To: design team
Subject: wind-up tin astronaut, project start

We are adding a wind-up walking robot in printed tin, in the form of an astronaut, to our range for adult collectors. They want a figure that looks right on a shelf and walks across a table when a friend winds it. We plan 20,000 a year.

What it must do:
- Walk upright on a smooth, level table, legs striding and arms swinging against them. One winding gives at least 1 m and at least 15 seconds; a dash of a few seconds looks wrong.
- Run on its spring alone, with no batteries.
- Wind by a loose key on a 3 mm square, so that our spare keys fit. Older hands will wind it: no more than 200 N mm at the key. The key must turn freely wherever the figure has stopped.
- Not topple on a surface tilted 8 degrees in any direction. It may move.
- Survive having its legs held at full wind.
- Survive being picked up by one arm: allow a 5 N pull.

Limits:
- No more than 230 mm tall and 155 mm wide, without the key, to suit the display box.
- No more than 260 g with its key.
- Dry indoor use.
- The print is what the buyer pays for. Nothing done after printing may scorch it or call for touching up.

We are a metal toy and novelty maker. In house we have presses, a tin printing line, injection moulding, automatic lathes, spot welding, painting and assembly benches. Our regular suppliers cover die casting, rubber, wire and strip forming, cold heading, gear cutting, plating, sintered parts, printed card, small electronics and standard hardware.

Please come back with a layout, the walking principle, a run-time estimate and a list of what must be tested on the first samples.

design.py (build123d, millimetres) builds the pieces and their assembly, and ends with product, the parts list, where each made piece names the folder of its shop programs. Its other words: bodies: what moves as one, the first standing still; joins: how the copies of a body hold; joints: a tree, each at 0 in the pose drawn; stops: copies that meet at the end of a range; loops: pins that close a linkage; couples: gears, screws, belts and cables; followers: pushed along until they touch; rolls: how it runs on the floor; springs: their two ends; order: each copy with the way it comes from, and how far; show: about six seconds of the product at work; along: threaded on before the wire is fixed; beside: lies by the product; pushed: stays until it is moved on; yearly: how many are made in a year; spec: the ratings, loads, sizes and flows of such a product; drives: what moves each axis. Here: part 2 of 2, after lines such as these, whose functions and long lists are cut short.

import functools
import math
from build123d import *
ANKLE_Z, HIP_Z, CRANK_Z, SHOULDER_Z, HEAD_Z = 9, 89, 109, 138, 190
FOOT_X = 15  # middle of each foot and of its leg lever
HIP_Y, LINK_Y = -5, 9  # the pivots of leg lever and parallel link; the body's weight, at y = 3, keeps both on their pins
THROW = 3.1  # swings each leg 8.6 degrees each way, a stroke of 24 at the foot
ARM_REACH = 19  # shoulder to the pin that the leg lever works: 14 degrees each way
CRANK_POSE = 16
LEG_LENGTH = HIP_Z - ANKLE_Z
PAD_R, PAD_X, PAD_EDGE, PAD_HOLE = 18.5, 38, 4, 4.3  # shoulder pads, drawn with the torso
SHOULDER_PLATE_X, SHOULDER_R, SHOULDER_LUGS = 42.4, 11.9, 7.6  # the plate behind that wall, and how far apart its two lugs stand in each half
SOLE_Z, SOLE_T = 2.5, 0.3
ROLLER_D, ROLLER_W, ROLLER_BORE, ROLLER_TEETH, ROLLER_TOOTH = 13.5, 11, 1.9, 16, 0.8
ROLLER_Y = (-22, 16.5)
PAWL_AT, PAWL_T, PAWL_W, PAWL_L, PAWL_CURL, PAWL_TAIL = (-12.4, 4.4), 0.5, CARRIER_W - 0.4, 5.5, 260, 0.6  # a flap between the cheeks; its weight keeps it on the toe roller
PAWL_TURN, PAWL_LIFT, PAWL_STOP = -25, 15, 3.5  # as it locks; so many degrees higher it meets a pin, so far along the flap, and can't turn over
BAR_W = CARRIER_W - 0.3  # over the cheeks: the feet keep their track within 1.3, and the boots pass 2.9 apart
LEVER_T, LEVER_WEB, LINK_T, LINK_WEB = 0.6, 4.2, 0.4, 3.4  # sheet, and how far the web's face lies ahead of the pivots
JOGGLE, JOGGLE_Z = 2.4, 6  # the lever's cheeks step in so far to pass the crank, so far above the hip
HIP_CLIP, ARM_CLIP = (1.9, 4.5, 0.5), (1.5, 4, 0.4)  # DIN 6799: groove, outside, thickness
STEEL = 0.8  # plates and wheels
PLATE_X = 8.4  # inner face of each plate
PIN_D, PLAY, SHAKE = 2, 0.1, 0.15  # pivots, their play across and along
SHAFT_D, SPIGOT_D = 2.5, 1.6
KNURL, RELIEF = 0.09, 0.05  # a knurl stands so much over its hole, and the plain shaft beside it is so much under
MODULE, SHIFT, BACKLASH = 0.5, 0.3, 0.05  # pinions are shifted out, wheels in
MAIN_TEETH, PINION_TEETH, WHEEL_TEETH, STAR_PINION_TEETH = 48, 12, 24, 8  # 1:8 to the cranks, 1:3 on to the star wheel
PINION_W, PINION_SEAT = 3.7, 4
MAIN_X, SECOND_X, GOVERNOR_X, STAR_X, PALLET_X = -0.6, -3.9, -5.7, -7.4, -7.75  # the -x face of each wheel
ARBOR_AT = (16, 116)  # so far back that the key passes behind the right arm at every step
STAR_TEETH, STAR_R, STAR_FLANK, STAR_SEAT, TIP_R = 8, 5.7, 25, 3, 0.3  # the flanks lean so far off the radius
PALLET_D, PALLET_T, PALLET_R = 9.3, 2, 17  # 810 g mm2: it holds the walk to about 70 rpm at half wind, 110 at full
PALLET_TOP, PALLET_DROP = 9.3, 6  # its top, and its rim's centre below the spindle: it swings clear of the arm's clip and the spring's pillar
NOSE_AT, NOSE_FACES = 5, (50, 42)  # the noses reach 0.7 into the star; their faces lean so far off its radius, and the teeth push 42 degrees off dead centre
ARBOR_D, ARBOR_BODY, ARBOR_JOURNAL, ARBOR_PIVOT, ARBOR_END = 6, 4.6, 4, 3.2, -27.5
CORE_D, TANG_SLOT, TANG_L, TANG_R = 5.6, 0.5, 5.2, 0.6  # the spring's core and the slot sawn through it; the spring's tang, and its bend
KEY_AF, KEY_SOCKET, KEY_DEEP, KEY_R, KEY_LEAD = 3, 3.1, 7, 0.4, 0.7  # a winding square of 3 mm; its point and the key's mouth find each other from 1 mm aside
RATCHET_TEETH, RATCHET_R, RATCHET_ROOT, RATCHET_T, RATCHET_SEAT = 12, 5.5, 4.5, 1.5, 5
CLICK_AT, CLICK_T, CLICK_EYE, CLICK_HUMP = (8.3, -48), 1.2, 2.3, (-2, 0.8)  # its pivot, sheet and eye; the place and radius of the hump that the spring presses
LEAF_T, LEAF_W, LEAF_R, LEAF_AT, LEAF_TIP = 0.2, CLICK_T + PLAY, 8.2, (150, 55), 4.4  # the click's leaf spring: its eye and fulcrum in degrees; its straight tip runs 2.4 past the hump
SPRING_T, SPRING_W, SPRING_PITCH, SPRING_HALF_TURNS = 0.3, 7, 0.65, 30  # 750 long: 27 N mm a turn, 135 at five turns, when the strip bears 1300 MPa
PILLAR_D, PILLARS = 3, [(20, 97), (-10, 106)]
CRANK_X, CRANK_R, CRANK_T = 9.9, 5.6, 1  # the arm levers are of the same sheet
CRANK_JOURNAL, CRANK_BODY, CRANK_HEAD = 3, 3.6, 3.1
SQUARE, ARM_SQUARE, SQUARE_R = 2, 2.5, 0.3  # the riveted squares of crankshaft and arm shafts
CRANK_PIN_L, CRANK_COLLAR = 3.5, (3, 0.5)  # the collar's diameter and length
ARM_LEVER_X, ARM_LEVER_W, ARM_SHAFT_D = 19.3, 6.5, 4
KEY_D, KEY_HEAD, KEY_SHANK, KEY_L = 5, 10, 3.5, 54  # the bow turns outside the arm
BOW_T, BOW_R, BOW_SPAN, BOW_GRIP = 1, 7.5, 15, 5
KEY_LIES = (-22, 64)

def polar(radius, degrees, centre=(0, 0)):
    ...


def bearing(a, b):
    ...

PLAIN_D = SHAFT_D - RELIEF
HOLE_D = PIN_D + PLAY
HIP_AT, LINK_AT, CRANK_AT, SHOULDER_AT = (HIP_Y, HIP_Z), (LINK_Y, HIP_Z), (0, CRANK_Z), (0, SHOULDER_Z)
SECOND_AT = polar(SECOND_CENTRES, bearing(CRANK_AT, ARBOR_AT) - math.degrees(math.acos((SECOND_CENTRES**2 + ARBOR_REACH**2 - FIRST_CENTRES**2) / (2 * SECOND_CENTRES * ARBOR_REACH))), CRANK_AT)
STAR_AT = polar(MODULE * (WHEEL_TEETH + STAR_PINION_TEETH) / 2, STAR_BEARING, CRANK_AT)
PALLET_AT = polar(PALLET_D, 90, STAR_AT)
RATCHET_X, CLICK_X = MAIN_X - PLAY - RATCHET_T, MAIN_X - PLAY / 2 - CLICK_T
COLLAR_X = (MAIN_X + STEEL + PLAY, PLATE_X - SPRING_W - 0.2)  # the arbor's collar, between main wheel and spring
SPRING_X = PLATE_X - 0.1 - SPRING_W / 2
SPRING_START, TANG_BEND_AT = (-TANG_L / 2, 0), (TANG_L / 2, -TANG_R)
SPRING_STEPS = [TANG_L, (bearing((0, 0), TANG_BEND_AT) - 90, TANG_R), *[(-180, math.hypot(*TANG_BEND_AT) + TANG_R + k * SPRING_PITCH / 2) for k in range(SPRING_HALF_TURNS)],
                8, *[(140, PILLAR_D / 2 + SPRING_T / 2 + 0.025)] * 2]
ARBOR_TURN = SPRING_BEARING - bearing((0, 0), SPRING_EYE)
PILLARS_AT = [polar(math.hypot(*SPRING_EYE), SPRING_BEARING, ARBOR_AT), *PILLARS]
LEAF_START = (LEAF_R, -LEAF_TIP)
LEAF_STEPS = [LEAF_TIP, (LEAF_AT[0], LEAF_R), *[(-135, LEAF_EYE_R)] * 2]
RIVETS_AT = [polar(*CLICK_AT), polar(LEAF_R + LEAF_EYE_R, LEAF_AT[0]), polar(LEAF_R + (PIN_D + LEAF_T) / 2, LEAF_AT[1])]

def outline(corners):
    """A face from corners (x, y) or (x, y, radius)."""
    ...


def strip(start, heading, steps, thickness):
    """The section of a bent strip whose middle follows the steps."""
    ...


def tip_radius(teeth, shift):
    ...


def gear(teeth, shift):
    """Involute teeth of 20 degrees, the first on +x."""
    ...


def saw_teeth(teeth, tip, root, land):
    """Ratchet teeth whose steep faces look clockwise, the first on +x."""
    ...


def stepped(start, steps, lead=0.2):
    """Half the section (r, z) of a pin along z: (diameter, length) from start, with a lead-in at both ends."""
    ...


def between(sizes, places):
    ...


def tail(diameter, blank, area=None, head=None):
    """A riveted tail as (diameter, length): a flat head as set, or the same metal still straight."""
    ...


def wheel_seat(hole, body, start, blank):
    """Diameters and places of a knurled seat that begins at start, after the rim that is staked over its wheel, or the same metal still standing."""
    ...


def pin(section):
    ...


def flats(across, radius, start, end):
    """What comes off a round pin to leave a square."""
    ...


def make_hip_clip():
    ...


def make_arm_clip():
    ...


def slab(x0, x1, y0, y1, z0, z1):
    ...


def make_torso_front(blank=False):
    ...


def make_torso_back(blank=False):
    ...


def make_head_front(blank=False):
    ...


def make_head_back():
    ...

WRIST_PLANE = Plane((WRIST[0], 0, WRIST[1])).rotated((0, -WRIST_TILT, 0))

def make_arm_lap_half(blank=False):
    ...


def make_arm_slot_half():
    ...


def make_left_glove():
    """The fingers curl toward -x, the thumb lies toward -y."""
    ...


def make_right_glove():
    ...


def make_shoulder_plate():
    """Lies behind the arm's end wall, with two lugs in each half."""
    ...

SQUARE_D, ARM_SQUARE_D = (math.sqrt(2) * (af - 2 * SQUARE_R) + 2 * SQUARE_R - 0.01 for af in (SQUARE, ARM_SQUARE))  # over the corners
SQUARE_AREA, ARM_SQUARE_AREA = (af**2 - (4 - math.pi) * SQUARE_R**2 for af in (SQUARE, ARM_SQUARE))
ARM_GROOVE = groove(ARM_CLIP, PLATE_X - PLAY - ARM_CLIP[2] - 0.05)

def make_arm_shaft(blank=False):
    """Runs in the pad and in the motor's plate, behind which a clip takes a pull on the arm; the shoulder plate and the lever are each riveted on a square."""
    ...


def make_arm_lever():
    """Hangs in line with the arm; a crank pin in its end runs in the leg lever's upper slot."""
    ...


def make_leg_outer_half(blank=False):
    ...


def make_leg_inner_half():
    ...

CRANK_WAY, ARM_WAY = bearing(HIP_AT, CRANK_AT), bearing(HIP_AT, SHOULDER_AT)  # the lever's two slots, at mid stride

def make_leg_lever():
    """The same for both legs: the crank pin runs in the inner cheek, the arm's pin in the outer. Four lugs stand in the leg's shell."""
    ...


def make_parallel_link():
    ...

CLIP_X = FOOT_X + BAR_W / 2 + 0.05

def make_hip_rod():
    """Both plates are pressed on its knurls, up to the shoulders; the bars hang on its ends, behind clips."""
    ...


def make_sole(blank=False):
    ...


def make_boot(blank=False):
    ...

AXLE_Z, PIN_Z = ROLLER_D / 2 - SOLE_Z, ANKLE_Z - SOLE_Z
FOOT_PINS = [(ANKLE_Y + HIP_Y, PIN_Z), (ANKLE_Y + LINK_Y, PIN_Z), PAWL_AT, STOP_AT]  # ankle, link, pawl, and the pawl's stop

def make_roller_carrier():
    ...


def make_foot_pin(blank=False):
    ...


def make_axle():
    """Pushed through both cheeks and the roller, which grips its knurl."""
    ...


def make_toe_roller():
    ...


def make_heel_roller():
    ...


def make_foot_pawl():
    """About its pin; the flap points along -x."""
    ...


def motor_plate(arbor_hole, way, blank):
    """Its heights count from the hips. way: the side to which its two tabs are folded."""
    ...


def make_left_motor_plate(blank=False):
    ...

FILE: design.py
def make_right_motor_plate(blank=False):
    return motor_plate(ARBOR_JOURNAL, -1, blank)


def pillar_section(blank):
    end = tail(PIN_D, blank)
    return stepped(-PLATE_X - STEEL - end[1], [end, (PIN_D, STEEL), (PILLAR_D, 2 * PLATE_X), (PIN_D, STEEL), end])


def make_pillar(blank=False):
    return pin(pillar_section(blank))


SHOULDER, PIVOT_END = PLATE_X - SHAKE, PLATE_X + STEEL + 0.4  # of every shaft between the plates
KEY_SQUARE = (KEY_AF, KEY_R, ARBOR_END, ARBOR_END + KEY_DEEP)


def arbor_section(blank):
    seat, places = wheel_seat(RATCHET_SEAT, ARBOR_BODY, RATCHET_X, blank)
    section = between([ARBOR_JOURNAL, ARBOR_BODY, *seat, ARBOR_D, ARBOR_D + 2, CORE_D, ARBOR_PIVOT], [ARBOR_END, -SHOULDER, *places, RATCHET_X + RATCHET_T, *COLLAR_X, SHOULDER, PIVOT_END])
    return [section[0], (KEY_AF / 2 - KEY_LEAD, ARBOR_END), (ARBOR_JOURNAL / 2, ARBOR_END + 2 * KEY_LEAD), *section[3:]]


def make_arbor(blank=False):
    """A pointed square for the key, a seat for the ratchet, and the spring's slotted core; the main wheel turns on it between ratchet and collar."""
    with BuildPart() as arbor:
        add(pin(arbor_section(blank)))
        add([flats(*KEY_SQUARE), slab(-CORE_D, CORE_D, -TANG_SLOT / 2, TANG_SLOT / 2, COLLAR_X[1], PIVOT_END)], mode=Mode.SUBTRACT)
    return arbor.part


def make_mainspring():
    """As it lies when run down."""
    with BuildPart() as spring:
        with BuildSketch():
            add(strip(SPRING_START, 0, SPRING_STEPS, SPRING_T))
        extrude(amount=SPRING_W / 2, both=True)
    return spring.part


def make_ratchet():
    with BuildPart() as ratchet:
        with BuildSketch():
            add(saw_teeth(RATCHET_TEETH, RATCHET_R, RATCHET_ROOT, 0.15))
            Circle(RATCHET_SEAT / 2, mode=Mode.SUBTRACT)
        extrude(amount=RATCHET_T)
    return ratchet.part


def make_click():
    """About the arbor, with its tip at the first tooth."""
    pivot, (hump_y, hump_r) = polar(*CLICK_AT), CLICK_HUMP
    hump = (LEAF_R - LEAF_T / 2 - hump_r, hump_y)
    with BuildPart() as click:
        with BuildSketch():
            add(outline([(RATCHET_ROOT + 0.06, -0.03), polar(RATCHET_R + 0.15, -24), polar(CLICK_EYE - 0.1, 170, pivot), polar(CLICK_EYE - 0.1, 35, pivot), polar(hump_r / 2, 0, hump), (RATCHET_R + 1, -0.03, 0.4)]))
            with Locations(hump):
                Circle(hump_r)
            with Locations(pivot):
                Circle(CLICK_EYE)
                Circle(HOLE_D / 2, mode=Mode.SUBTRACT)
        extrude(amount=CLICK_T)
    return click.part


def make_click_spring():
    """Both rivets' heads hold it down on the wheel, so it stays in the click's plane."""
    with BuildPart() as spring:
        with BuildSketch():
            add(strip(LEAF_START, 90, LEAF_STEPS, LEAF_T))
        extrude(amount=LEAF_W)
    return spring.part


def click_rivet_section(blank):
    end = tail(SPIGOT_D, blank)
    return stepped(-end[1], [end, (SPIGOT_D, STEEL), (PIN_D, LEAF_W), (3.2, 0.55)], 0.15)


def make_click_rivet(blank=False):
    return pin(click_rivet_section(blank))


def make_main_wheel():
    with BuildPart() as wheel:
        with BuildSketch():
            add(gear(MAIN_TEETH, -SHIFT))
            Circle((ARBOR_D + PLAY) / 2, mode=Mode.SUBTRACT)
            with Locations(*RIVETS_AT):
                Circle(SPIGOT_D / 2, mode=Mode.SUBTRACT)
        extrude(amount=STEEL)
    return wheel.part


def make_wheel():
    with BuildPart() as wheel:
        with BuildSketch():
            add(gear(WHEEL_TEETH, -SHIFT))
            Circle(PINION_SEAT / 2, mode=Mode.SUBTRACT)
        extrude(amount=STEEL)
    return wheel.part


PINION_D = 2 * tip_radius(PINION_TEETH, SHIFT)
SECOND_TEETH, CRANK_TEETH = ((x + STEEL, x + STEEL + PINION_W) for x in (SECOND_X, GOVERNOR_X))


def tooth_gaps(teeth, start, end):
    """What the hob takes from a pinion that is cut on its shaft."""
    with BuildPart() as waste:
        with BuildSketch(Plane.XY.offset(start)):
            Circle(PINION_D)
            add(gear(teeth, SHIFT), mode=Mode.SUBTRACT)
        extrude(amount=end - start)
    return waste.part


def pinion_section(blank):
    seat, places = wheel_seat(PINION_SEAT, SHAFT_D, SECOND_X, blank)
    return between([PIN_D, SHAFT_D, *seat, PINION_D, SHAFT_D, PIN_D], [-PIVOT_END, -SHOULDER, *places, *SECOND_TEETH, SHOULDER, PIVOT_END])


def make_pinion(blank=False):
    """The second shaft, in one piece with its teeth; the wheel is staked against them."""
    with BuildPart() as pinion:
        add(pin(pinion_section(blank)))
        add(tooth_gaps(PINION_TEETH, *SECOND_TEETH), mode=Mode.SUBTRACT)
    return pinion.part


SPINDLE_KNURL = (PALLET_X - 0.1, PALLET_X + PALLET_T)
SPINDLE_SECTION = between([PIN_D, PLAIN_D, SHAFT_D + KNURL, SHAFT_D + 1.5, SHAFT_D, PIN_D], [-PIVOT_END, -SHOULDER, *SPINDLE_KNURL, SPINDLE_KNURL[1] + 1.2, SHOULDER, PIVOT_END])


def make_spindle():
    """The pallet is pressed on its knurl, up to the collar."""
    return pin(SPINDLE_SECTION)


def crankshaft_section(blank):
    end, web = tail(SQUARE_D, blank, SQUARE_AREA, CRANK_HEAD), CRANK_X + CRANK_T
    seat, places = wheel_seat(PINION_SEAT, CRANK_BODY, GOVERNOR_X, blank)
    return between([end[0], SQUARE_D, CRANK_JOURNAL, CRANK_BODY, *seat, PINION_D, CRANK_BODY, CRANK_JOURNAL, SQUARE_D, end[0]],
                   [-web - end[1], -web, -CRANK_X, -SHOULDER, *places, *CRANK_TEETH, SHOULDER, CRANK_X, web, web + end[1]])


def make_crankshaft(blank=False):
    """Its pinion is cut on it. The cranks seat on the journals' ends, and the squares are spun over them with some 0.6 kN, half of what a seat bears."""
    reach = CRANK_X + CRANK_T + 3 * blank
    with BuildPart() as shaft:
        add(pin(crankshaft_section(blank)))
        add([tooth_gaps(PINION_TEETH, *CRANK_TEETH), flats(SQUARE, SQUARE_R, CRANK_X, reach), flats(SQUARE, SQUARE_R, -reach, -CRANK_X)], mode=Mode.SUBTRACT)
    return shaft.part


def make_crank():
    with BuildPart() as crank:
        with BuildSketch():
            Circle(CRANK_R)
            RectangleRounded(SQUARE, SQUARE, SQUARE_R, mode=Mode.SUBTRACT)
            with Locations((0, THROW)):
                Circle(SPIGOT_D / 2, mode=Mode.SUBTRACT)
        extrude(amount=CRANK_T)
    return crank.part


def crank_pin_section(blank):
    end = tail(SPIGOT_D, blank)
    return stepped(-end[1], [end, (SPIGOT_D, CRANK_T), CRANK_COLLAR, (PIN_D, CRANK_PIN_L - CRANK_COLLAR[1])])


def make_crank_pin(blank=False):
    """On each crank and each arm lever."""
    return pin(crank_pin_section(blank))


STAR_KNURL, STAR_PINION = (STAR_X - 0.3, STAR_X + STEEL), (STAR_X + STEEL, STAR_X + STEEL + 2.6)
STAR_ARBOR_SECTION = between([PIN_D, SHAFT_D, STAR_SEAT + KNURL, 2 * tip_radius(STAR_PINION_TEETH, SHIFT), SHAFT_D, PIN_D], [-PIVOT_END, -SHOULDER, STAR_KNURL[0], *STAR_PINION, SHOULDER, PIVOT_END])


def make_star_arbor():
    """Its pinion is cut on it."""
    with BuildPart() as arbor:
        add(pin(STAR_ARBOR_SECTION))
        add(tooth_gaps(STAR_PINION_TEETH, *STAR_PINION), mode=Mode.SUBTRACT)
    return arbor.part


def make_star_wheel():
    point = STAR_R - TIP_R + TIP_R / math.sin(math.radians(STAR_FLANK))
    root = point * math.sin(math.radians(STAR_FLANK)) / math.sin(math.radians(STAR_FLANK + 180 / STAR_TEETH))
    with BuildPart() as star:
        with BuildSketch():
            add(outline([(*polar(r, 360 * (k + part) / STAR_TEETH), corner) for k in range(STAR_TEETH) for r, part, corner in ((point, 0, TIP_R), (root, 0.5, 0.5))]))
            Circle(STAR_SEAT / 2, mode=Mode.SUBTRACT)
        extrude(amount=STEEL)
    return star.part


def make_pallet():
    """About its spindle: two noses that span two and a half teeth of the star wheel below, and a weight on each side."""
    star, (inner, outer) = (0, -PALLET_D), NOSE_FACES
    way, half = 90 - 1.25 * 360 / STAR_TEETH, (inner + outer) / 2
    tip = polar(-TIP_R / math.sin(math.radians(half)), way + inner - half, polar(NOSE_AT + TIP_R, way, star))
    side = [(*polar(2.6, way + inner, tip), 0.5), (*tip, TIP_R), polar(PALLET_R, way - outer, tip), (PALLET_R + 1, PALLET_TOP)]
    with BuildPart() as pallet:
        with BuildSketch() as flat:
            with Locations((0, -PALLET_DROP)):
                Circle(PALLET_R)
            add(outline([(0, -2.7, 3), *side, *((-x, *rest) for x, *rest in reversed(side))]), mode=Mode.INTERSECT)
            fillet(flat.vertices().group_by(Axis.Y)[0], PALLET_T / 2)
            Circle(SHAFT_D / 2, mode=Mode.SUBTRACT)
        extrude(amount=PALLET_T)
    return pallet.part


KEY_MOUTH = KEY_SOCKET + 2 * KEY_LEAD
KEY_SECTION = [(0, KEY_LEAD), (KEY_SOCKET / 2, KEY_LEAD), (KEY_MOUTH / 2, 0), (KEY_D / 2, 0), (KEY_D / 2, KEY_HEAD), (KEY_SHANK / 2, KEY_HEAD + 2), (KEY_SHANK / 2, KEY_L - 0.3), (KEY_SHANK / 2 - 0.3, KEY_L), (0, KEY_L)]


def make_key_stem():
    """Its square socket has a countersunk mouth."""
    with BuildPart() as stem:
        add(pin(KEY_SECTION))
        with BuildSketch():
            RectangleRounded(KEY_SOCKET, KEY_SOCKET, KEY_R)
        extrude(amount=KEY_DEEP, mode=Mode.SUBTRACT)
        add(slab(-KEY_D, KEY_D, -BOW_T / 2, BOW_T / 2, KEY_L - BOW_GRIP, KEY_L), mode=Mode.SUBTRACT)
    return stem.part


def make_key_bow():
    with BuildPart() as bow:
        with BuildSketch() as flat:
            with Locations((-BOW_SPAN / 2, BOW_R), (BOW_SPAN / 2, BOW_R)):
                Circle(BOW_R)
            Rectangle(BOW_SPAN, 1.4 * BOW_R, align=(Align.CENTER, Align.MIN))
            with Locations((-BOW_SPAN / 2 - 1, BOW_R), (BOW_SPAN / 2 + 1, BOW_R)):
                Circle(3, mode=Mode.SUBTRACT)
        extrude(amount=BOW_T)
    return bow.part


SIDES = {"left": 1, "right": -1}


def crank_turn(side):
    return CRANK_WAY - 90 + CRANK_POSE + (180 if side > 0 else 0)


def crank_pin_at(side, run=0):
    return polar(THROW, 90 + crank_turn(side) - run, CRANK_AT)


def leg_turn(side, run=0):
    return bearing(HIP_AT, crank_pin_at(side, run)) - CRANK_WAY


def ankle_at(side, run=0):
    return polar(LEG_LENGTH, leg_turn(side, run) - 90, HIP_AT)


def arm_swing(leg):
    """The arm's angle from its middle when the leg stands at that angle from its own."""
    return leg - math.degrees(math.asin(math.dist(HIP_AT, SHOULDER_AT) * math.sin(math.radians(leg)) / ARM_REACH))


def arm_turn(side):
    return ARM_WAY - 90 + arm_swing(leg_turn(side))


def arm_pin_at(side):
    return polar(ARM_REACH, arm_turn(side) - 90, SHOULDER_AT)


def on_foot(side, y, z):
    """Where a point of the foot lies, as (y, z)."""
    return ankle_at(side)[0] - FOOT_PINS[0][0] + y, ankle_at(side)[1] - ANKLE_Z + SOLE_Z + z


def on_main_wheel(point):
    return polar(math.hypot(*point), bearing((0, 0), point) + ARBOR_TURN, ARBOR_AT)


def meshed(centre, teeth, turn, other, other_teeth):
    """The angle at which a gear at other meshes with one at centre."""
    way = bearing(centre, other)
    return way + 180 - (180 - teeth * (way - turn)) / other_teeth


def across(x, at, turn=0.0, side=1):
    """Lays a piece's z along x, outward on that side, from x at the place (y, z)."""
    return Rot(0, 0, 90 - 90 * side) * Pos(x, side * at[0], at[1]) * Rot(side * turn, 0, 0) * Plane.YZ.location


def foot_place(side):
    return Pos(side * FOOT_X, *on_foot(side, 0, 0))


def bar_place(side, at):
    return Pos(side * FOOT_X, *at) * Rot(leg_turn(side), 0, 0)


def leg_place(side):
    return bar_place(side, HIP_AT) * Pos(0, -HIP_Y, 0) * Rot(0, 0, 90 * side)


def arm_place(side):
    return Pos(0, *SHOULDER_AT) * Rot(arm_turn(side), 0, 0) * Rot(0, 0, 90 - 90 * side)


BOTH = (1, -1)
TOE_TURN, STAR_TURN = 15.5, 0
KEY_SLOPE = math.degrees(math.atan((KEY_D - KEY_SHANK) / 2 / (KEY_L - KEY_HEAD)))
KEY_ROLL = math.degrees(math.asin((KEY_SHANK - BOW_T - 0.1) / (BOW_SPAN + 2 * BOW_R)))
KEY_PLACE = Pos(*KEY_LIES, KEY_D / 2) * Rot(0, KEY_SLOPE, 0) * Rot(KEY_ROLL, 0, 0) * Plane.YZ.location * Pos(0, 0, -KEY_HEAD)

if __name__ == "__main__":
    arm_lap_half, arm_slot_half, shoulder_plate, arm_shaft, arm_lever = make_arm_lap_half(), make_arm_slot_half(), make_shoulder_plate(), make_arm_shaft(), make_arm_lever()
    leg_outer_half, leg_inner_half, leg_lever, parallel_link = make_leg_outer_half(), make_leg_inner_half(), make_leg_lever(), make_parallel_link()
    boot, sole, roller_carrier, foot_pin, foot_pawl, axle = make_boot(), make_sole(), make_roller_carrier(), make_foot_pin(), make_foot_pawl(), make_axle()
    toe_roller, heel_roller, hip_rod, hip_clip, arm_clip = make_toe_roller(), make_heel_roller(), make_hip_rod(), make_hip_clip(), make_arm_clip()
    pillar, click_rivet, wheel, crank, crank_pin = make_pillar(), make_click_rivet(), make_wheel(), make_crank(), make_crank_pin()
    assembly = Compound(children=[
        Pos(0, 0, HIP_Z) * make_torso_front(),  # Torso front-1
        Pos(0, 0, HIP_Z) * make_torso_back(),  # Torso back-1
        Pos(0, 0, HEAD_Z) * make_head_front(),  # Head front-1
        Pos(0, 0, HEAD_Z) * make_head_back(),  # Head back-1
        *[arm_place(s) * arm_lap_half for s in BOTH],  # Arm lap half
        *[arm_place(s) * arm_slot_half for s in BOTH],  # Arm slot half
        arm_place(1) * WRIST_PLANE.location * make_left_glove(),  # Left glove-1
        arm_place(-1) * WRIST_PLANE.location * Rot(0, 0, 180) * make_right_glove(),  # Right glove-1
        *[across(-SHOULDER_PLATE_X - STEEL, SHOULDER_AT, arm_turn(s), -s) * shoulder_plate for s in BOTH],  # Shoulder plate
        *[across(0, SHOULDER_AT, arm_turn(s), s) * arm_shaft for s in BOTH],  # Arm shaft
        *[across(ARM_LEVER_X, SHOULDER_AT, arm_turn(s), s) * arm_lever for s in BOTH],  # Arm lever
        *[across(ARM_GROOVE[1] + 0.025, SHOULDER_AT, arm_turn(s) - 90 * s, s) * arm_clip for s in BOTH],  # Arm clip
        *[leg_place(s) * leg_outer_half for s in BOTH],  # Leg outer half
        *[leg_place(s) * leg_inner_half for s in BOTH],  # Leg inner half
        *[bar_place(s, HIP_AT) * leg_lever for s in BOTH],  # Leg lever
        *[bar_place(s, LINK_AT) * parallel_link for s in BOTH],  # Parallel link
        *[across(0, at) * hip_rod for at in (HIP_AT, LINK_AT)],  # Hip rod
        *[across(CLIP_X + 0.025, at, -90 * s, s) * hip_clip for s in BOTH for at in (HIP_AT, LINK_AT)],  # Hip clip
        *[foot_place(s) * boot for s in BOTH],  # Boot
        *[foot_place(s) * sole for s in BOTH],  # Sole
        *[foot_place(s) * roller_carrier for s in BOTH],  # Roller carrier
        *[across(s * FOOT_X, on_foot(s, *at)) * foot_pin for s in BOTH for at in FOOT_PINS],  # Foot pin
        *[across(s * FOOT_X, on_foot(s, *PAWL_AT), PAWL_TURN) * foot_pawl for s in BOTH],  # Foot pawl
        *[across(s * FOOT_X, on_foot(s, ROLLER_Y[0], AXLE_Z), TOE_TURN) * toe_roller for s in BOTH],  # Toe roller
        *[across(s * FOOT_X, on_foot(s, ROLLER_Y[1], AXLE_Z)) * heel_roller for s in BOTH],  # Heel roller
        *[across(s * FOOT_X, on_foot(s, y, AXLE_Z)) * axle for s in BOTH for y in ROLLER_Y],  # Axle
        across(PLATE_X, (0, HIP_Z)) * make_left_motor_plate(),  # Left motor plate-1
        across(-PLATE_X - STEEL, (0, HIP_Z)) * make_right_motor_plate(),  # Right motor plate-1
        *[across(0, at) * pillar for at in PILLARS_AT],  # Pillar
        across(0, ARBOR_AT, ARBOR_TURN) * make_arbor(),  # Arbor-1
        across(SPRING_X, ARBOR_AT, ARBOR_TURN) * make_mainspring(),  # Mainspring-1
        across(RATCHET_X, ARBOR_AT, ARBOR_TURN) * make_ratchet(),  # Ratchet-1
        across(MAIN_X, ARBOR_AT, ARBOR_TURN) * make_main_wheel(),  # Main wheel-1
        across(CLICK_X, ARBOR_AT, ARBOR_TURN) * make_click(),  # Click-1
        across(MAIN_X - LEAF_W, ARBOR_AT, ARBOR_TURN) * make_click_spring(),  # Click spring-1
        *[across(-MAIN_X - STEEL, on_main_wheel(at), 0, -1) * click_rivet for at in RIVETS_AT],  # Click rivet
        across(0, PALLET_AT) * make_spindle(),  # Spindle-1
        across(0, SECOND_AT, meshed(ARBOR_AT, MAIN_TEETH, ARBOR_TURN, SECOND_AT, PINION_TEETH)) * make_pinion(),  # Pinion-1
        across(SECOND_X, SECOND_AT, meshed(CRANK_AT, PINION_TEETH, crank_turn(-1), SECOND_AT, WHEEL_TEETH)) * wheel,  # Wheel-1
        across(GOVERNOR_X, CRANK_AT, crank_turn(-1)) * wheel,  # Wheel-2
        across(0, CRANK_AT, crank_turn(-1)) * make_crankshaft(),  # Crankshaft-1
        *[across(CRANK_X, CRANK_AT, crank_turn(s), s) * crank for s in BOTH],  # Crank
        *[across(CRANK_X, crank_pin_at(s), 0, s) * crank_pin for s in BOTH],  # Crank pin
        *[across(-ARM_LEVER_X - CRANK_T, arm_pin_at(s), 0, -s) * crank_pin for s in BOTH],  # Crank pin
        across(0, STAR_AT, meshed(CRANK_AT, WHEEL_TEETH, crank_turn(-1), STAR_AT, STAR_PINION_TEETH)) * make_star_arbor(),  # Star arbor-1
        across(STAR_X, STAR_AT, STAR_TURN) * make_star_wheel(),  # Star wheel-1
        across(PALLET_X, PALLET_AT) * make_pallet(),  # Pallet-1
        KEY_PLACE * make_key_stem(),  # Key stem-1
        KEY_PLACE * Pos(0, BOW_T / 2, KEY_L - BOW_GRIP) * Plane.XZ.location * make_key_bow(),  # Key bow-1
    ])


def copies(name, *numbers):
    return [f"{name}-{n}" for n in numbers]


def point(x, at):
    return [x, at[0], at[1]]


def hinge(name, on, moves, x, at, way=1, **more):
    return {"name": name, "type": "hinge", "on": on, "moves": moves, "at": point(x, at), "axis": [way, 0, 0], **more}


def put(names, way=None, travel=30):
    return {"put": names if isinstance(names, list) else [names], **({"from": list(way), "travel": travel} if way else {})}


def strides(turns, seconds, steps=8):
    """The walk: the foot that swings back stands still on its locked roller, and the other rolls twice as far as the body goes."""
    moves, gone, rolled, before = [], 0.0, {1: 0.0, -1: 0.0}, {s: ankle_at(s)[0] for s in BOTH}
    for k in range(1, turns * steps + 1):
        now = {s: ankle_at(s, 360 * k / steps)[0] for s in BOTH}
        step = max(0, *(now[s] - before[s] for s in BOTH))
        gone, rolled, before = gone + step, {s: rolled[s] + step - now[s] + before[s] for s in BOTH}, now
        rollers = {f"{name} {end} roller": math.degrees(2 * rolled[s] / ROLLER_D) for name, s in SIDES.items() for end in ("toe", "heel")}
        moves.append({"move": {"crank": 360 * k / steps, "roll": gone, **rollers}, "seconds": seconds / turns / steps, "steady": True})
    return moves


LEG_SWING = math.degrees(math.asin(THROW / math.dist(HIP_AT, CRANK_AT)))
ARM_SWING = arm_swing(-LEG_SWING)
SLOT_X = (BAR_W - LEVER_T) / 2 - JOGGLE  # from a leg's middle to its lever's slotted cheeks
LEFT, RIGHT, UP, DOWN, FRONT, BACK = (1, 0, 0), (-1, 0, 0), (0, 0, 1), (0, 0, -1), (0, -1, 0), (0, 1, 0)
bodies, joints, joins, loops, followers, stops, limb_steps, wheels = {}, [], [], [], [], [], [], []
for n, (name, s) in enumerate(SIDES.items(), 1):
    leg, link, foot, pawl, toe, heel, arm = (f"{name} {part}" for part in ("leg", "link", "foot", "pawl", "toe roller", "heel roller", "arm"))
    ankle_pin, link_pin, pawl_pin, stop_pin = foot_pins = copies("Foot pin", *range(4 * n - 3, 4 * n + 1))
    rollers, axles = [f"Toe roller-{n}", f"Heel roller-{n}"], copies("Axle", 2 * n - 1, 2 * n)
    glove = f"{name.title()} glove-1"
    x, out, inward, swing = s * FOOT_X, (s, 0, 0), (-s, 0, 0), [-LEG_SWING - leg_turn(s), LEG_SWING - leg_turn(s)]
    along_leg, arm_back, arm_off = point(0, polar(1, 90 + leg_turn(s))), point(0, polar(s, arm_turn(s))), arm_swing(leg_turn(s))
    bodies |= {
        leg: [f"Leg lever-{n}", f"Leg outer half-{n}", f"Leg inner half-{n}"],
        link: [f"Parallel link-{n}"],
        foot: [f"Roller carrier-{n}", f"Sole-{n}", f"Boot-{n}", *foot_pins],
        pawl: [f"Foot pawl-{n}"],
        toe: [rollers[0], axles[0]],
        heel: [rollers[1], axles[1]],
        arm: [f"Arm shaft-{n}", f"Arm clip-{n}", f"Arm lever-{n}", f"Crank pin-{n + 2}", f"Shoulder plate-{n}", f"Arm lap half-{n}", f"Arm slot half-{n}", glove],
    }
    joints += [
        hinge(f"{name} hip", "frame", leg, x, HIP_AT, range=swing),
        hinge(link, "frame", link, x, LINK_AT, range=swing),
        hinge(f"{name} ankle", leg, foot, x, ankle_at(s), range=[-swing[1], -swing[0]]),
        hinge(pawl, foot, pawl, x, on_foot(s, *PAWL_AT), range=[-PAWL_LIFT, 1]),
        hinge(toe, foot, toe, x, on_foot(s, ROLLER_Y[0], AXLE_Z)),
        hinge(heel, foot, heel, x, on_foot(s, ROLLER_Y[1], AXLE_Z)),
        hinge(f"{name} shoulder", "frame", arm, s * PAD_X, SHOULDER_AT, range=[-ARM_SWING - arm_off, ARM_SWING - arm_off]),
    ]
    loops += [
        {"between": [leg, "crank"], "type": "slot", "at": point(x - s * SLOT_X, crank_pin_at(s)), "axis": LEFT, "along": point(0, polar(1, CRANK_WAY + leg_turn(s)))},
        {"between": [link, foot], "at": point(x, on_foot(s, *FOOT_PINS[1])), "axis": LEFT},
        {"between": [leg, arm], "type": "slot", "at": point(x + s * SLOT_X, arm_pin_at(s)), "axis": LEFT, "along": point(0, polar(1, ARM_WAY + leg_turn(s)))},
    ]
    followers.append({"joint": pawl, "between": [f"Foot pawl-{n}", f"Toe roller-{n}"], "toward": 1})
    stops.append({"joint": pawl, "at": -PAWL_LIFT, "between": [f"Foot pawl-{n}", stop_pin]})
    wheels += [[toe, f"Toe roller-{n}"], [heel, f"Heel roller-{n}"]]
    joins += [
        *([p, f"Roller carrier-{n}", "stake"] for p in foot_pins), *([*pair, "press"] for pair in zip(axles, rollers)),
        [f"Sole-{n}", f"Roller carrier-{n}", "stake"], [f"Boot-{n}", f"Sole-{n}", "stake"],
        [f"Leg outer half-{n}", f"Leg inner half-{n}", "stake"], [f"Crank pin-{n + 2}", f"Arm lever-{n}", "stake"],
        [f"Arm lap half-{n}", f"Arm slot half-{n}", "stake"], [f"Arm shaft-{n}", f"Shoulder plate-{n}", "stake"], [f"Arm shaft-{n}", f"Arm lever-{n}", "stake"],
        [f"Crank pin-{n}", f"Crank-{n}", "stake"], ["Crankshaft-1", f"Crank-{n}", "stake"],
        [f"Arm clip-{n}", f"Arm shaft-{n}", "snap"], *([clip, f"Hip rod-{n}", "snap"] for clip in copies("Hip clip", n, n + 2)),
        *([rod, f"{name.title()} motor plate-1", "press"] for rod in copies("Hip rod", 1, 2)),
        [f"{name.title()} motor plate-1", "Torso back-1", "stake"], *([p, f"{name.title()} motor plate-1", "stake"] for p in copies("Pillar", 1, 2, 3)),
    ]
    limb_steps += [
        {"group": f"{name} crank", "steps": [put(f"Crank-{n}"), put(f"Crank pin-{n}", out, 10)]},
        {"group": f"{name} arm lever", "steps": [put(f"Arm lever-{n}"), put(f"Crank pin-{n + 2}", inward, 10)]},
        {"group": leg, "steps": [
            put(f"Roller carrier-{n}"), put(f"Sole-{n}", DOWN, 15), put(rollers, UP, 20), put(axles, LEFT),
            put(f"Foot pawl-{n}", UP, 15), put([pawl_pin, stop_pin], LEFT), put(f"Leg lever-{n}", UP, 15), put(ankle_pin, LEFT),
            put(f"Parallel link-{n}", UP, 15), put(link_pin, LEFT),
            put(f"Leg inner half-{n}", inward), put(f"Leg outer half-{n}", out), put(f"Boot-{n}", along_leg, 130)]},
        {"group": arm, "steps": [
            put(f"Arm shaft-{n}"), put(f"@{name} arm lever", inward, 20), put(f"Shoulder plate-{n}", out, 10), put(f"Arm slot half-{n}", arm_back),
            put(glove, [-v for v in arm_back]), put(f"Arm lap half-{n}", [-v for v in arm_back])]},
    ]

TINPLATE, SHEET, WIRE = "steel DC01", "steel DC01", "cold-heading steel C10C"  # tinplate is this steel, tinned and printed in the flat
HARD_STRIP = "structural steel S355"
RED, BRIGHT = "#d8290f paint", "zinc steel"

MADE = [
    (["Torso front", "Torso back", "Head front", "Arm lap half", "Leg outer half"], TINPLATE, RED, True),
    (["Head back", "Arm slot half", "Leg inner half"], TINPLATE, RED, False),
    (["Boot"], TINPLATE, "black paint", True),
    (["Sole"], SHEET, "#a9aaa6 paint", True),
    (["Left glove", "Right glove"], "rubber", "#1c1a19 rubber", False),
    (["Toe roller", "Heel roller"], "rubber", "#4a4b4a rubber", False),
    (["Left motor plate", "Right motor plate"], SHEET, BRIGHT, True),
    (["Roller carrier", "Foot pawl", "Shoulder plate"], SHEET, BRIGHT, False),
    (["Arm lever", "Leg lever", "Parallel link", "Ratchet", "Click", "Main wheel", "Wheel", "Crank", "Star wheel"], HARD_STRIP, BRIGHT, False),
    (["Arm shaft", "Foot pin", "Pillar", "Click rivet", "Arbor", "Crankshaft"], WIRE, BRIGHT, True),
    (["Hip rod", "Spindle", "Axle"], WIRE, BRIGHT, False),
    (["Pinion", "Crank pin"], "brass C260", "brass", True),
    (["Star arbor", "Pallet"], "brass C260", "brass", False),
    (["Mainspring", "Click spring"], "spring steel", "blackened steel", False),
    (["Key stem"], WIRE, "nickel", False),
    (["Key bow"], SHEET, "nickel", False),
]
pieces = {name: {"folder": name.lower().replace(" ", "_"), "material": material, "finish": finish, **({"set": True} if is_set else {})} for names, material, finish, is_set in MADE for name in names}
pieces["Head front"]["finish"] = pieces["Head back"]["finish"] = "#ecd3d0 paint"
pieces["Mainspring"]["flexible"] = pieces["Click spring"]["flexible"] = True
pieces["Hip clip"], pieces["Arm clip"] = ({"bought": f"DIN6799 {clip[0]}"} for clip in (HIP_CLIP, ARM_CLIP))

product = {
    "name": "Wind-up tin astronaut",
    "yearly": 20000,
    "pieces": pieces,
    "bodies": {
        "frame": ["Torso front-1", "Torso back-1", "Left motor plate-1", "Right motor plate-1"],
        "crank": ["Crankshaft-1", "Wheel-2", *copies("Crank", 1, 2), *copies("Crank pin", 1, 2)],
        "second wheel": ["Pinion-1", "Wheel-1"],
        "main wheel": ["Main wheel-1", "Click spring-1", *copies("Click rivet", 1, 2, 3)],
        "arbor": ["Arbor-1", "Ratchet-1"],
        "click": ["Click-1"],
        "star wheel": ["Star arbor-1", "Star wheel-1"],
        "pallet": ["Spindle-1", "Pallet-1"],
        **bodies,
    },
    "joins": [  # the crimp, and every stake that names a shell or a sole, are folded tabs; the other stakes are riveted
        ["Arbor-1", "Ratchet-1", "stake"], ["Torso front-1", "Torso back-1", "crimp"], ["Head front-1", "Head back-1", "stake"],
        *([rivet, "Main wheel-1", "stake"] for rivet in copies("Click rivet", 1, 2, 3)),
        ["Pinion-1", "Wheel-1", "stake"], ["Crankshaft-1", "Wheel-2", "stake"], ["Star arbor-1", "Star wheel-1", "press"], ["Spindle-1", "Pallet-1", "press"],
        ["Key stem-1", "Key bow-1", "weld"],
        *joins,
    ],
    "joints": [
        hinge("crank", "frame", "crank", 0, CRANK_AT, -1),
        hinge("second wheel", "frame", "second wheel", 0, SECOND_AT),
        hinge("main wheel", "frame", "main wheel", MAIN_X + STEEL / 2, ARBOR_AT, -1),  # it runs on the arbor, and the arbor in the plates
        hinge("wind", "main wheel", "arbor", MAIN_X + STEEL / 2, ARBOR_AT, holds_by=["Click-1", "Ratchet-1"]),  # one way only, and the spring is tight after five turns
        hinge("click", "main wheel", "click", CLICK_X + CLICK_T / 2, on_main_wheel(RIVETS_AT[0]), range=[-14, 1]),
        hinge("star wheel", "frame", "star wheel", 0, STAR_AT),
        hinge("pallet", "frame", "pallet", 0, PALLET_AT, range=[-11, 11]),  # the teeth throw it 5 degrees each way at least, and catch it by 11
        *joints,
    ],
    # Five turns of the spring give 135 N mm; through 1:8, two meshes of 0.9 and oiled pivots of 0.85, that is 11.6 N mm at the cranks, and half of it at half wind.
    # The walk asks 2 N mm on average and 3.3 at most (the body's lift, the ribbed roller, the axles), so it lasts to the last turn and a half at least: 1.3 m.
    "drives": [{"joint": "crank", "by": ["Mainspring-1", "Arbor-1"], "rated": 0.0058, "peak": 0.0116, "speed": 420}],  # a spring motor: no controller, and it runs one way until it is down
    "stops": stops,
    "loops": loops,
    "couples": [
        {"follows": "second wheel", "drive": "crank", "ratio": PINION_TEETH / WHEEL_TEETH, "between": ["Wheel-1", "Crankshaft-1"]},
        {"follows": "main wheel", "drive": "second wheel", "ratio": PINION_TEETH / MAIN_TEETH, "between": ["Main wheel-1", "Pinion-1"]},
        {"follows": "star wheel", "drive": "crank", "ratio": WHEEL_TEETH / STAR_PINION_TEETH, "between": ["Star arbor-1", "Wheel-2"]},
    ],
    "followers": [
        {"joint": "click", "between": ["Click-1", "Ratchet-1"], "toward": 1},
        {"joint": "pallet", "between": ["Pallet-1", "Star wheel-1"], "pushed": True},
        *followers,
    ],
    "springs": [
        {"copy": "Mainspring-1", "from": ["frame", point(SPRING_X, PILLARS_AT[0])], "to": ["arbor", point(SPRING_X, on_main_wheel(SPRING_START))]},
        {"copy": "Click spring-1", "from": ["main wheel", point(CLICK_X + CLICK_T / 2, on_main_wheel(RIVETS_AT[1]))], "to": ["click", point(CLICK_X + CLICK_T / 2, on_main_wheel((LEAF_R, CLICK_HUMP[0])))]},
    ],
    "rolls": {"along": FRONT, "wheels": wheels},  # the toe rollers turn forward only; each stands still while its foot pushes
    "beside": ["Key stem-1", "Key bow-1"],  # it is put on the arbor to wind, and stays on the table when the toy walks off
    "order": [
        {"group": "second wheel", "steps": [put("Pinion-1"), put("Wheel-1", RIGHT, 10)]},
        {"group": "crankshaft", "steps": [put("Crankshaft-1"), put("Wheel-2", RIGHT, 10)]},
        {"group": "star wheel", "steps": [put("Star arbor-1"), put("Star wheel-1", RIGHT, 8)]},
        {"group": "pallet", "steps": [put("Spindle-1"), put("Pallet-1", RIGHT, 8)]},
        {"group": "main wheel", "steps": [put("Main wheel-1"), put("Click-1", RIGHT, 8), put("Click spring-1", RIGHT, 8), put(copies("Click rivet", 1, 2, 3), RIGHT, 8),
                                          put("Arbor-1", LEFT, 40), put("Ratchet-1", RIGHT, 40)]},
        {"group": "head", "steps": [put("Head back-1"), put("Head front-1", FRONT)]},
        {"group": "key", "steps": [put("Key stem-1"), put("Key bow-1", LEFT, 10)]},
        *limb_steps,
        put("Right motor plate-1"), put(copies("Pillar", 1, 2, 3), LEFT), put(copies("Hip rod", 1, 2), LEFT),
        put("@pallet", LEFT), put("@star wheel", LEFT), put("@crankshaft", LEFT), put("@second wheel", LEFT),
        put("@main wheel", LEFT, 50), put("Mainspring-1", LEFT), put("Left motor plate-1", LEFT),
        put("@left crank", LEFT, 10), put("@right crank", RIGHT, 10),  # the motor is oiled now, pivots, teeth and pallet, and run
        put("@left leg", LEFT), put("@right leg", RIGHT), put(copies("Hip clip", 1, 2, 3, 4), UP, 6),
        put("@left arm", LEFT), put("@right arm", RIGHT), *(put(f"Arm clip-{n}", point(0, polar(1, 90 + arm_turn(s))), 8) for n, s in enumerate(BOTH, 1)),
        put("Torso back-1", BACK, 60), put("@head", FRONT, 40), put("Torso front-1", FRONT, 60), put("@key", UP),
    ],
    "show": [{"move": {"wind": 720}, "seconds": 2}, *strides(4, 3.8)],
    "spec": {"grams": 200},
}
